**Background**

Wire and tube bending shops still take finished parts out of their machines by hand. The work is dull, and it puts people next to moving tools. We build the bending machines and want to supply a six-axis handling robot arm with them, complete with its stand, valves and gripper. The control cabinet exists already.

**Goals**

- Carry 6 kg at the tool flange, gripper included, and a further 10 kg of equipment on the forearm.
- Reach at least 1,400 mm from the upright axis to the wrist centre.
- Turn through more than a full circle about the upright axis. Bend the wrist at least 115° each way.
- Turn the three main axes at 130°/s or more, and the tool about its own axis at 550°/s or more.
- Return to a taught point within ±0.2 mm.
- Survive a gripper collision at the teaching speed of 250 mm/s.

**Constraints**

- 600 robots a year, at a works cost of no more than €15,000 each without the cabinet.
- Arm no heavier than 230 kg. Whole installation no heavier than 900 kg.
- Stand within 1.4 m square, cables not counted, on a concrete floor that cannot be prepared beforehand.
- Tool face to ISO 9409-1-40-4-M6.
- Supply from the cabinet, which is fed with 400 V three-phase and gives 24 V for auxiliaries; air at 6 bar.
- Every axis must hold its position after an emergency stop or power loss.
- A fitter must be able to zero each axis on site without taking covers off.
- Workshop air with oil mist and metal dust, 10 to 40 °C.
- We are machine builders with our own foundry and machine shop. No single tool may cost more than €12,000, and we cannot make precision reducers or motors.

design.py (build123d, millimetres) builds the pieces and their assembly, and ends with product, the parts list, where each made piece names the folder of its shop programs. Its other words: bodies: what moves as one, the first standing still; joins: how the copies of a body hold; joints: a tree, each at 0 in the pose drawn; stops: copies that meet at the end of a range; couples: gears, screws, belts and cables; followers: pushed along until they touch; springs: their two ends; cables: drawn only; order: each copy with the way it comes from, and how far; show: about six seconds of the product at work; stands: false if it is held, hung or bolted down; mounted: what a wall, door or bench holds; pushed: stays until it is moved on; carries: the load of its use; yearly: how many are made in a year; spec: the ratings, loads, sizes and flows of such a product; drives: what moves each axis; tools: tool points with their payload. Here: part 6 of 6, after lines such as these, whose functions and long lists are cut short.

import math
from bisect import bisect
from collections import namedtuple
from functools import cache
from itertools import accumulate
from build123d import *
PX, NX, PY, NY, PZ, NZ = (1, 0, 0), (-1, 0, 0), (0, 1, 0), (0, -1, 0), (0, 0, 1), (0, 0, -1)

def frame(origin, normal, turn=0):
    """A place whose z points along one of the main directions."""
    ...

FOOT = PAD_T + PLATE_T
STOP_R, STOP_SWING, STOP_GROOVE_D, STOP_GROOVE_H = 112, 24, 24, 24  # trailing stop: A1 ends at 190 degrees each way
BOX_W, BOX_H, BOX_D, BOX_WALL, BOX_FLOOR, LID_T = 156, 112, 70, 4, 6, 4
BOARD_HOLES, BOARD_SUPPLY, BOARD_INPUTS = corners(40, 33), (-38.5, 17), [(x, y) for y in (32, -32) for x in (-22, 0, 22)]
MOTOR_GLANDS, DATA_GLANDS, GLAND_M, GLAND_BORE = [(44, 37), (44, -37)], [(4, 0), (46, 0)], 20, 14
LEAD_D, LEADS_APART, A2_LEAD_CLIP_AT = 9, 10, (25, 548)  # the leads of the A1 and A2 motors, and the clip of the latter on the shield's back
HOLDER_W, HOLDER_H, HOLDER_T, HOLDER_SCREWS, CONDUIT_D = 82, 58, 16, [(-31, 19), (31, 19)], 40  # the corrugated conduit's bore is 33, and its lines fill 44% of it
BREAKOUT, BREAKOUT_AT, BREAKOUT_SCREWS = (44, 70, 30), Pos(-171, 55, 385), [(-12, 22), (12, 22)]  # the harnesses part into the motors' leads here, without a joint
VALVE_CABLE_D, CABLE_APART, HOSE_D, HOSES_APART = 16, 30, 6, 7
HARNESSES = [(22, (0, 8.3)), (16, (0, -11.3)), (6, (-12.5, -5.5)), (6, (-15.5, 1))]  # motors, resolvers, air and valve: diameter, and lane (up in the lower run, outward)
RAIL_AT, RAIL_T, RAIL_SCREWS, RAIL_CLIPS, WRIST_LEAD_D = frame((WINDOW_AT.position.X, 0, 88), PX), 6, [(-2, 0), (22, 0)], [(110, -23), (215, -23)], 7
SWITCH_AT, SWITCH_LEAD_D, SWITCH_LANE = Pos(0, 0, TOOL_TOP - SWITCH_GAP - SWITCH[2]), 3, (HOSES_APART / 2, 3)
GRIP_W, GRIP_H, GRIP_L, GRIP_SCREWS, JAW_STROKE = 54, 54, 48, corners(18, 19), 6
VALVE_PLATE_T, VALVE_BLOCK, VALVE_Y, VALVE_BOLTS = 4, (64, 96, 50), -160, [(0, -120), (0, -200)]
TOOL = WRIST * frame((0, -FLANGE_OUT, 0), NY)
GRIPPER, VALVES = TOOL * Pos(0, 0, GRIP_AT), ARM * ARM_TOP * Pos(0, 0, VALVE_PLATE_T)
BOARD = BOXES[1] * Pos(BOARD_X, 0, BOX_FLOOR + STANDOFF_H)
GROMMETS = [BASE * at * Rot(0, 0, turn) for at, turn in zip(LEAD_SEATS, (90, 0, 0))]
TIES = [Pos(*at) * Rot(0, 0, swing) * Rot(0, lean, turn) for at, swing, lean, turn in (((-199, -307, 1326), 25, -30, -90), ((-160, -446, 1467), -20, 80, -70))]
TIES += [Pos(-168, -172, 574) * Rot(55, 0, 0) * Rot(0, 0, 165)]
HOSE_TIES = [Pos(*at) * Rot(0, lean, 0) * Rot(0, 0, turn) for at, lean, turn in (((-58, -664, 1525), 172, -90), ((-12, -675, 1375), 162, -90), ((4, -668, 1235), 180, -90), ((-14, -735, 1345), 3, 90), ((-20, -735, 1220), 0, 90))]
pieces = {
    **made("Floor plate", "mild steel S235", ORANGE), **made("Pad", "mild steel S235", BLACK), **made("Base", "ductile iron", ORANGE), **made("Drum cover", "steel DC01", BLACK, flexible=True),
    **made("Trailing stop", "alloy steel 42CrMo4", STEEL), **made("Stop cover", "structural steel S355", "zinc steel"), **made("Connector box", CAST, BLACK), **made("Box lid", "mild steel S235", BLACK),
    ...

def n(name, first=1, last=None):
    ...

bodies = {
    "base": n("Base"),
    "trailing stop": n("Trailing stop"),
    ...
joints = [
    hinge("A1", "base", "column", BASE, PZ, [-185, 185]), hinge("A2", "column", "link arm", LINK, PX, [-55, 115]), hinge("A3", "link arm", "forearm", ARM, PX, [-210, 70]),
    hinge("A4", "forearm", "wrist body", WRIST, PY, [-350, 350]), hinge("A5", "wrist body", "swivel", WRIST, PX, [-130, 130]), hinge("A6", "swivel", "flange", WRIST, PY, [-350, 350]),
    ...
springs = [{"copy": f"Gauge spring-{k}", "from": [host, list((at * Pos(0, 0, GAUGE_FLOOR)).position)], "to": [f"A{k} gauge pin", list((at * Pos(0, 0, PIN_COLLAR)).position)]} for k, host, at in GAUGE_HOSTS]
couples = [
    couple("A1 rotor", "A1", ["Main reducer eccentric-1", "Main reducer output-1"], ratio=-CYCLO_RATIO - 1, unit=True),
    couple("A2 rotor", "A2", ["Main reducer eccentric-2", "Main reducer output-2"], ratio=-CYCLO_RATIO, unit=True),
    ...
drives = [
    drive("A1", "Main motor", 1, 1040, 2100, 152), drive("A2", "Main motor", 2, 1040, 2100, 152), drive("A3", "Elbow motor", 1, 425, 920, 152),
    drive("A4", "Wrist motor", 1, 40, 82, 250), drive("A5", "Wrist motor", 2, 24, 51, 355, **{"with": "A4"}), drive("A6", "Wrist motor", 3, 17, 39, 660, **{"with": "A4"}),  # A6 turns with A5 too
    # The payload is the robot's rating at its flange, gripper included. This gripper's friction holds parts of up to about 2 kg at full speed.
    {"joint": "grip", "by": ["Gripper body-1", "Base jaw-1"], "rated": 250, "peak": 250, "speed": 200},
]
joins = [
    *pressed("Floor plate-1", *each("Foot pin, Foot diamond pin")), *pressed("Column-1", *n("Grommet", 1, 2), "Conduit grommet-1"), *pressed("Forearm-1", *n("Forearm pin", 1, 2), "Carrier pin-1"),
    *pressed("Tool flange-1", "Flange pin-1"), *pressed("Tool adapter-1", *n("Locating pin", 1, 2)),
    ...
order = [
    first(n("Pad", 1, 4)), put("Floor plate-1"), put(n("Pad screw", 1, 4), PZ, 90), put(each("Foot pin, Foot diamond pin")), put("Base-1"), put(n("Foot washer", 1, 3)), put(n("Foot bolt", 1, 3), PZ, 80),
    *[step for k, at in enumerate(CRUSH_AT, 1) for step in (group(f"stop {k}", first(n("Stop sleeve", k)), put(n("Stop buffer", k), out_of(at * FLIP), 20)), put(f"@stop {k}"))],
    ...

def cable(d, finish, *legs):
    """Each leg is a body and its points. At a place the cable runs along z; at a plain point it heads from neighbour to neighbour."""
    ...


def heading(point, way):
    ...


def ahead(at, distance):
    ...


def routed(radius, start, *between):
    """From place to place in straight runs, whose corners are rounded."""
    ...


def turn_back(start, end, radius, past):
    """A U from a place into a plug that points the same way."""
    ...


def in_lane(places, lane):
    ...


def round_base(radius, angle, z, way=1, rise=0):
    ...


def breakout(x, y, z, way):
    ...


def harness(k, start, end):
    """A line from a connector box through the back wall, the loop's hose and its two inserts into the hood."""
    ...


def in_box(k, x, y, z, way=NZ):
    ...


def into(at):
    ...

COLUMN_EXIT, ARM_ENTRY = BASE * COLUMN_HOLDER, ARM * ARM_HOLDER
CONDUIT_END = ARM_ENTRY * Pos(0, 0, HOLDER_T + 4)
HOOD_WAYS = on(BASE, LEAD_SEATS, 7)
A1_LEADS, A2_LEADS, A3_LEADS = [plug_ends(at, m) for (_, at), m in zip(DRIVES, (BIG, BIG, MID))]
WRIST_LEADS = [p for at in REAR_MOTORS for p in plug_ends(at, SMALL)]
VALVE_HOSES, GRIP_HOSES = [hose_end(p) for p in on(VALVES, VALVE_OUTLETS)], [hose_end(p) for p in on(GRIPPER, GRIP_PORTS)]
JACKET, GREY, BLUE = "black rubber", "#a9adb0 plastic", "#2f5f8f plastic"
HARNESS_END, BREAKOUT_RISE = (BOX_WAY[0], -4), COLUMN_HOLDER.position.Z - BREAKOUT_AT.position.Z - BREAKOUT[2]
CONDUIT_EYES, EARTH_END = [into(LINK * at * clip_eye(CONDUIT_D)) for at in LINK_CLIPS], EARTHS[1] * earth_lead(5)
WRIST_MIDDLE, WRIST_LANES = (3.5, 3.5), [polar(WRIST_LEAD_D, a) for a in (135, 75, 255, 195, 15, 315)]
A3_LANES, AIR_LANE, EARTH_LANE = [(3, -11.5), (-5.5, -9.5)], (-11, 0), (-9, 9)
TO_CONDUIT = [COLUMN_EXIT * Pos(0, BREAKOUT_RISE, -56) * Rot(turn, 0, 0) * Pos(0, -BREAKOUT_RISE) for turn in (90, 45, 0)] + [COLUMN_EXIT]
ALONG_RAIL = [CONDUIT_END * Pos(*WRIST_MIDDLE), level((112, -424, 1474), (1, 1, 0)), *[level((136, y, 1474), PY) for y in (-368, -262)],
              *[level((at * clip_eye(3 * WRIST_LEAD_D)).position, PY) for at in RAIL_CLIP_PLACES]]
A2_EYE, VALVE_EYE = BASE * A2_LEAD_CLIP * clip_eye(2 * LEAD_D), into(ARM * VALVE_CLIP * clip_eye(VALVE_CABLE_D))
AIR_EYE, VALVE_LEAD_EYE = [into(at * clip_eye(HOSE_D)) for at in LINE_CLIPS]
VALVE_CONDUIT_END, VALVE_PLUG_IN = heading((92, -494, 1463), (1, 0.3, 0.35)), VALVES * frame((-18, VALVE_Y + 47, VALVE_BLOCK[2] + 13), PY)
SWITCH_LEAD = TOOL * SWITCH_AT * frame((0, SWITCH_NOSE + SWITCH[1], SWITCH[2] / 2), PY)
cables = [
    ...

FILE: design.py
    cable(HARNESSES[3][0], GREY, *harness(3, [*routed(18, in_box(0, *MOTOR_GLANDS[1], BOX_D - 5), in_box(0, *MOTOR_GLANDS[1], 44), in_box(0, 0, 12, 38), in_box(0, -44, 13, 46), in_box(0, -44, 12, -28)), round_base(177, 124, FOOT + 71, 1, -0.2), round_base(178, 150, FOOT + 60)],
                                          [heading((-183, -38, 480), (-0.3, 1, 1)), heading((-190, -10, 525), (0.1, 0.25, 1)), ahead(HOOD_WAYS[2], -16)])),
    # the leads of the A3 and wrist motors, from the breakout into the conduit
    *[cable(8, JACKET, ("column", *in_lane(TO_CONDUIT, lane))) for lane in A3_LANES],
    *[cable(WRIST_LEAD_D, JACKET, ("column", *in_lane(in_lane(TO_CONDUIT, WRIST_MIDDLE), lane))) for lane in WRIST_LANES],
    # leads to the resolver board
    cable(4, GREY, ("base", in_box(1, -48, 5, BOX_D - 7), BOARD * heading((BOARD_SUPPLY[0] - 4, BOARD_SUPPLY[1], 4), PX))),
    cable(3, JACKET, ("base", in_box(1, *DATA_GLANDS[1], BOX_D - 5), in_box(1, 28, 8, 50, NX), in_box(1, -28, 30, 56, NX), in_box(1, -46, 27, 38), BOARD * heading((BOARD_SUPPLY[0] - 4, BOARD_SUPPLY[1] + 4, 4), PX))),
    *[cable(3, GREY, ("base", BOARD * Pos(x, y, 7), BOARD * heading((x - 16, 0.75 * y, 28 + 3 * (k % 3)), (-1, -0.01 * y, 0)), in_box(1, -34, 0.2 * y - 4, 48 + 3 * (k % 3), (-1, -0.01 * y, -0.2)),
                      in_box(1, HARNESS_END[0] + 3 - 3 * (k % 3), HARNESS_END[1] + 0.05 * y, 32))) for k, (x, y) in enumerate(BOARD_INPUTS)],
    # leads of the A1 and A2 motors
    *[cable(LEAD_D, JACKET, ("column", end, heading((-62, 90 + 4 * k, 672 - 26 * k), (-1, -0.15, -0.3 + 0.2 * k)), (-124 + 10 * k, 46 + 8 * k, 636 - 12 * k), *[into(GROMMETS[1] * Pos((k - 0.5) * LEADS_APART, 0, z)) for z in (6, -8)],
                             breakout(BREAKOUT[0] / 2, -2 + 16 * k, 19 + 3 * k, (-1, 0.5, -0.9)))) for k, end in enumerate(A1_LEADS[::-1])],
    *[cable(LEAD_D, JACKET, ("column", end, heading((122 + 12 * k, -235 + 15 * k, 660), (0, 1, -0.15)), heading((100 + 4 * k, -128 + 4 * k, 650 - 9 * k), (-0.8, 0.6, 0)), A2_EYE * Pos((k - 0.5) * LEAD_D, 0),
                             heading((-92 - 2 * k, -72 - 4 * k, 646 - 12 * k), (-1, 0.6, -0.3)), *[into(GROMMETS[0] * Pos((0.5 - k) * LEADS_APART, 0, z)) for z in (6, -8)],
                             heading((-131, -2 - 6 * k, 515 - 10 * k), (0, 1, -0.9)), breakout(BREAKOUT[0] / 2, -16 - 12 * k, 22 - 6 * k, (-0.9, 0.7, -0.5)))) for k, end in enumerate(A2_LEADS)],
    # the conduit, and the valve's conduit beside it with the lead that leaves it
    cable(CONDUIT_D, JACKET, ("column", COLUMN_EXIT, COLUMN_EXIT * Pos(0, 0, HOLDER_T + 4), TIES[2]), ("link arm", CONDUIT_EYES[0], (-184, -296, 1050), CONDUIT_EYES[1], TIES[0], heading((-238, -352, 1402), (0, -0.8, 1))),
          ("forearm", TIES[1], ARM_ENTRY * Pos(0, 0, -60), CONDUIT_END)),
    cable(VALVE_CABLE_D, GREY, ("column", ahead(HOOD_WAYS[2], -16), ahead(HOOD_WAYS[2], 20), (-216, -8, 662), (-250, -54, 660), (-228, -104, 572), TIES[2] * Pos(CABLE_APART, 0)),
          ("link arm", heading((-200, -274, 676), (0.03, -0.6, 1)), heading((-188, -324, 834), (0.03, -0.08, 1)), (-184, -327, 1050), heading((-186, -332, 1273), PZ), TIES[0] * Pos(CABLE_APART, 0), heading((-229, -376, 1384), (-0.1, -0.9, 1))),
          ("forearm", TIES[1] * Pos(CABLE_APART, 0), VALVE_EYE, VALVE_CONDUIT_END)),
    cable(6, GREY, ("forearm", *routed(25, VALVE_CONDUIT_END, ahead(VALVE_CONDUIT_END, 30), (62, -450, 1618), ahead(VALVE_LEAD_EYE, -28), VALVE_LEAD_EYE)[:-1], *turn_back(VALVE_LEAD_EYE, VALVE_PLUG_IN, 25, 34))),
    cable(6, GREY, ("forearm", VALVES * heading((VALVE_BLOCK[0] / 2 - 9, VALVE_Y - 30, 61), NX), (-5, -480, 1700), heading((-18, -437, 1699), PY))),
    cable(4, "#9fb42c plastic", ("column", *in_lane([*TO_CONDUIT, ahead(COLUMN_EXIT, HOLDER_T + 4)], EARTH_LANE), TIES[2]),  # the link arm's earth leaves the conduit behind its first clip
          ("link arm", *routed(18, CONDUIT_EYES[0], ahead(CONDUIT_EYES[0], 45), ahead(EARTH_END, 24) * Pos(0, -102), ahead(EARTH_END, 24), into(EARTH_END)))),
    # leads of the A3 and wrist motors
    *[cable(8, JACKET, ("forearm", *routed(25, CONDUIT_END * Pos(*lane), CONDUIT_END * Pos(*lane, 26 + 8 * k), ahead(end, 28), into(end)))) for k, (lane, end) in enumerate(zip(A3_LANES, A3_LEADS))],
    *[cable(WRIST_LEAD_D, JACKET, ("forearm", *in_lane(ALONG_RAIL[:-1], lane), *turn_back(ALONG_RAIL[-1] * Pos(*lane), end, radius, past)))
      for lane, end, (radius, past) in zip(WRIST_LANES, WRIST_LEADS, ((34, 36), (23, 30), (45, 47), (45, 50), (40, 42), (45, 76)))],
    # air to the valves, and two hoses and the trip switch's lead with a hanging loop for the wrist's travel
    cable(6, JACKET, ("forearm", CONDUIT_END * Pos(*AIR_LANE), heading((86, -487, 1486), (0, -1, 0.35)), (48, -528, 1492), (-45, -530, 1490), (-72, -440, 1525), heading((-72, -352, 1580), (0, 1, 0.8)), heading((-58, -340, 1622), (0.5, -0.4, 1)), AIR_EYE, into(VALVE_HOSES[2]))),
    *[cable(HOSE_D, JACKET, ("forearm", start, (-58 - 4 * k, -560, 1640 + 7 * k), (-62, -626 - 7 * k, 1593), *in_lane(HOSE_TIES[:3], (k * HOSES_APART, 0)), heading((-8, -702, 1181 + 7 * k), (-0.35, -1, 0)), *in_lane(HOSE_TIES[:2:-1], (k * HOSES_APART, 0))),
            ("wrist body", (24, -745 + 7 * k, 1470), (62 + 5 * k, -790, 1503), (90 + 7 * k, -850, 1545), (80 + 7 * k, -930, 1610)), ("flange", (36 + 10 * k, -1005, 1622), heading((end.position.X, -1048, 1611), NY), into(end)))
      for k, (start, end) in enumerate(zip(VALVE_HOSES, GRIP_HOSES))],
    cable(SWITCH_LEAD_D, JACKET, ("forearm", VALVES * frame((-31, VALVE_Y + 35, VALVE_BLOCK[2] + 13), NX), heading((-60, -462, 1682), (0, -1, -0.4)), (-65, -560, 1642), (-66, -630, 1593), *in_lane(HOSE_TIES[:3], SWITCH_LANE),
                                  heading((-12, -701, 1184), (-0.35, -1, 0)), *in_lane(HOSE_TIES[:2:-1], SWITCH_LANE)),
          ("wrist body", (21, -741, 1473), (63, -789, 1508), (93, -849, 1550), (84, -930, 1615)), ("flange", (41, -1005, 1627), heading((0, -1046, 1615), (-0.2, -1, -0.2)), into(ahead(SWITCH_LEAD, 21)), into(SWITCH_LEAD))),
]

product = {
    "name": "Six-axis handling robot, 6 kg", "yearly": 600, "pieces": pieces, "bodies": bodies, "joins": joins, "joints": joints, "couples": couples, "springs": springs, "drives": drives, "cables": cables, "order": order,
    "followers": [{"joint": "trailing stop", "between": ["Trailing stop-1", "Stop dog-1"], "pushed": True}],
    "stops": [{"joint": "trailing stop", "at": s * STOP_SWING, "between": ["Trailing stop-1", f"Stop buffer-{k}"]} for k, s in ((1, 1), (2, -1))],
    "tools": [{"on": "Tool flange-1", "at": list((TOOL * Pos(0, 0, 120)).position), "payload_kg": 6}],
    "stands": False, "mounted": n("Pad", 1, 4),
    "carries": [{"on": ["Forearm-1"], "newtons": 100}],  # the 10 kg that may sit over the elbow
    "spec": {"grams": 800000, "volts": 400},  # 205 kg of robot with its cables, and an estimate of 595 kg for floor plate, pads, gripper and valve
    "show": [{"move": {"A1": -45, "A2": 40, "A3": 5, "A5": 45, "A6": 90, "grip": JAW_STROKE}, "seconds": 1.4}, {"move": {"A2": 58, "A3": 8, "A5": 24}, "seconds": 0.6}, {"move": {"grip": 0}, "seconds": 0.3},
             {"move": {"A2": 15, "A3": -10, "A5": 70}, "seconds": 0.7}, {"move": {"A1": 70, "A2": 35, "A3": -35, "A4": 90, "A5": -65, "A6": -90}, "seconds": 1.5}, {"move": {"grip": JAW_STROKE}, "seconds": 0.3},
             {"move": {"A1": 0, "A2": 0, "A3": 0, "A4": 0, "A5": 0, "A6": 0, "grip": 0}, "seconds": 1.3}],
}
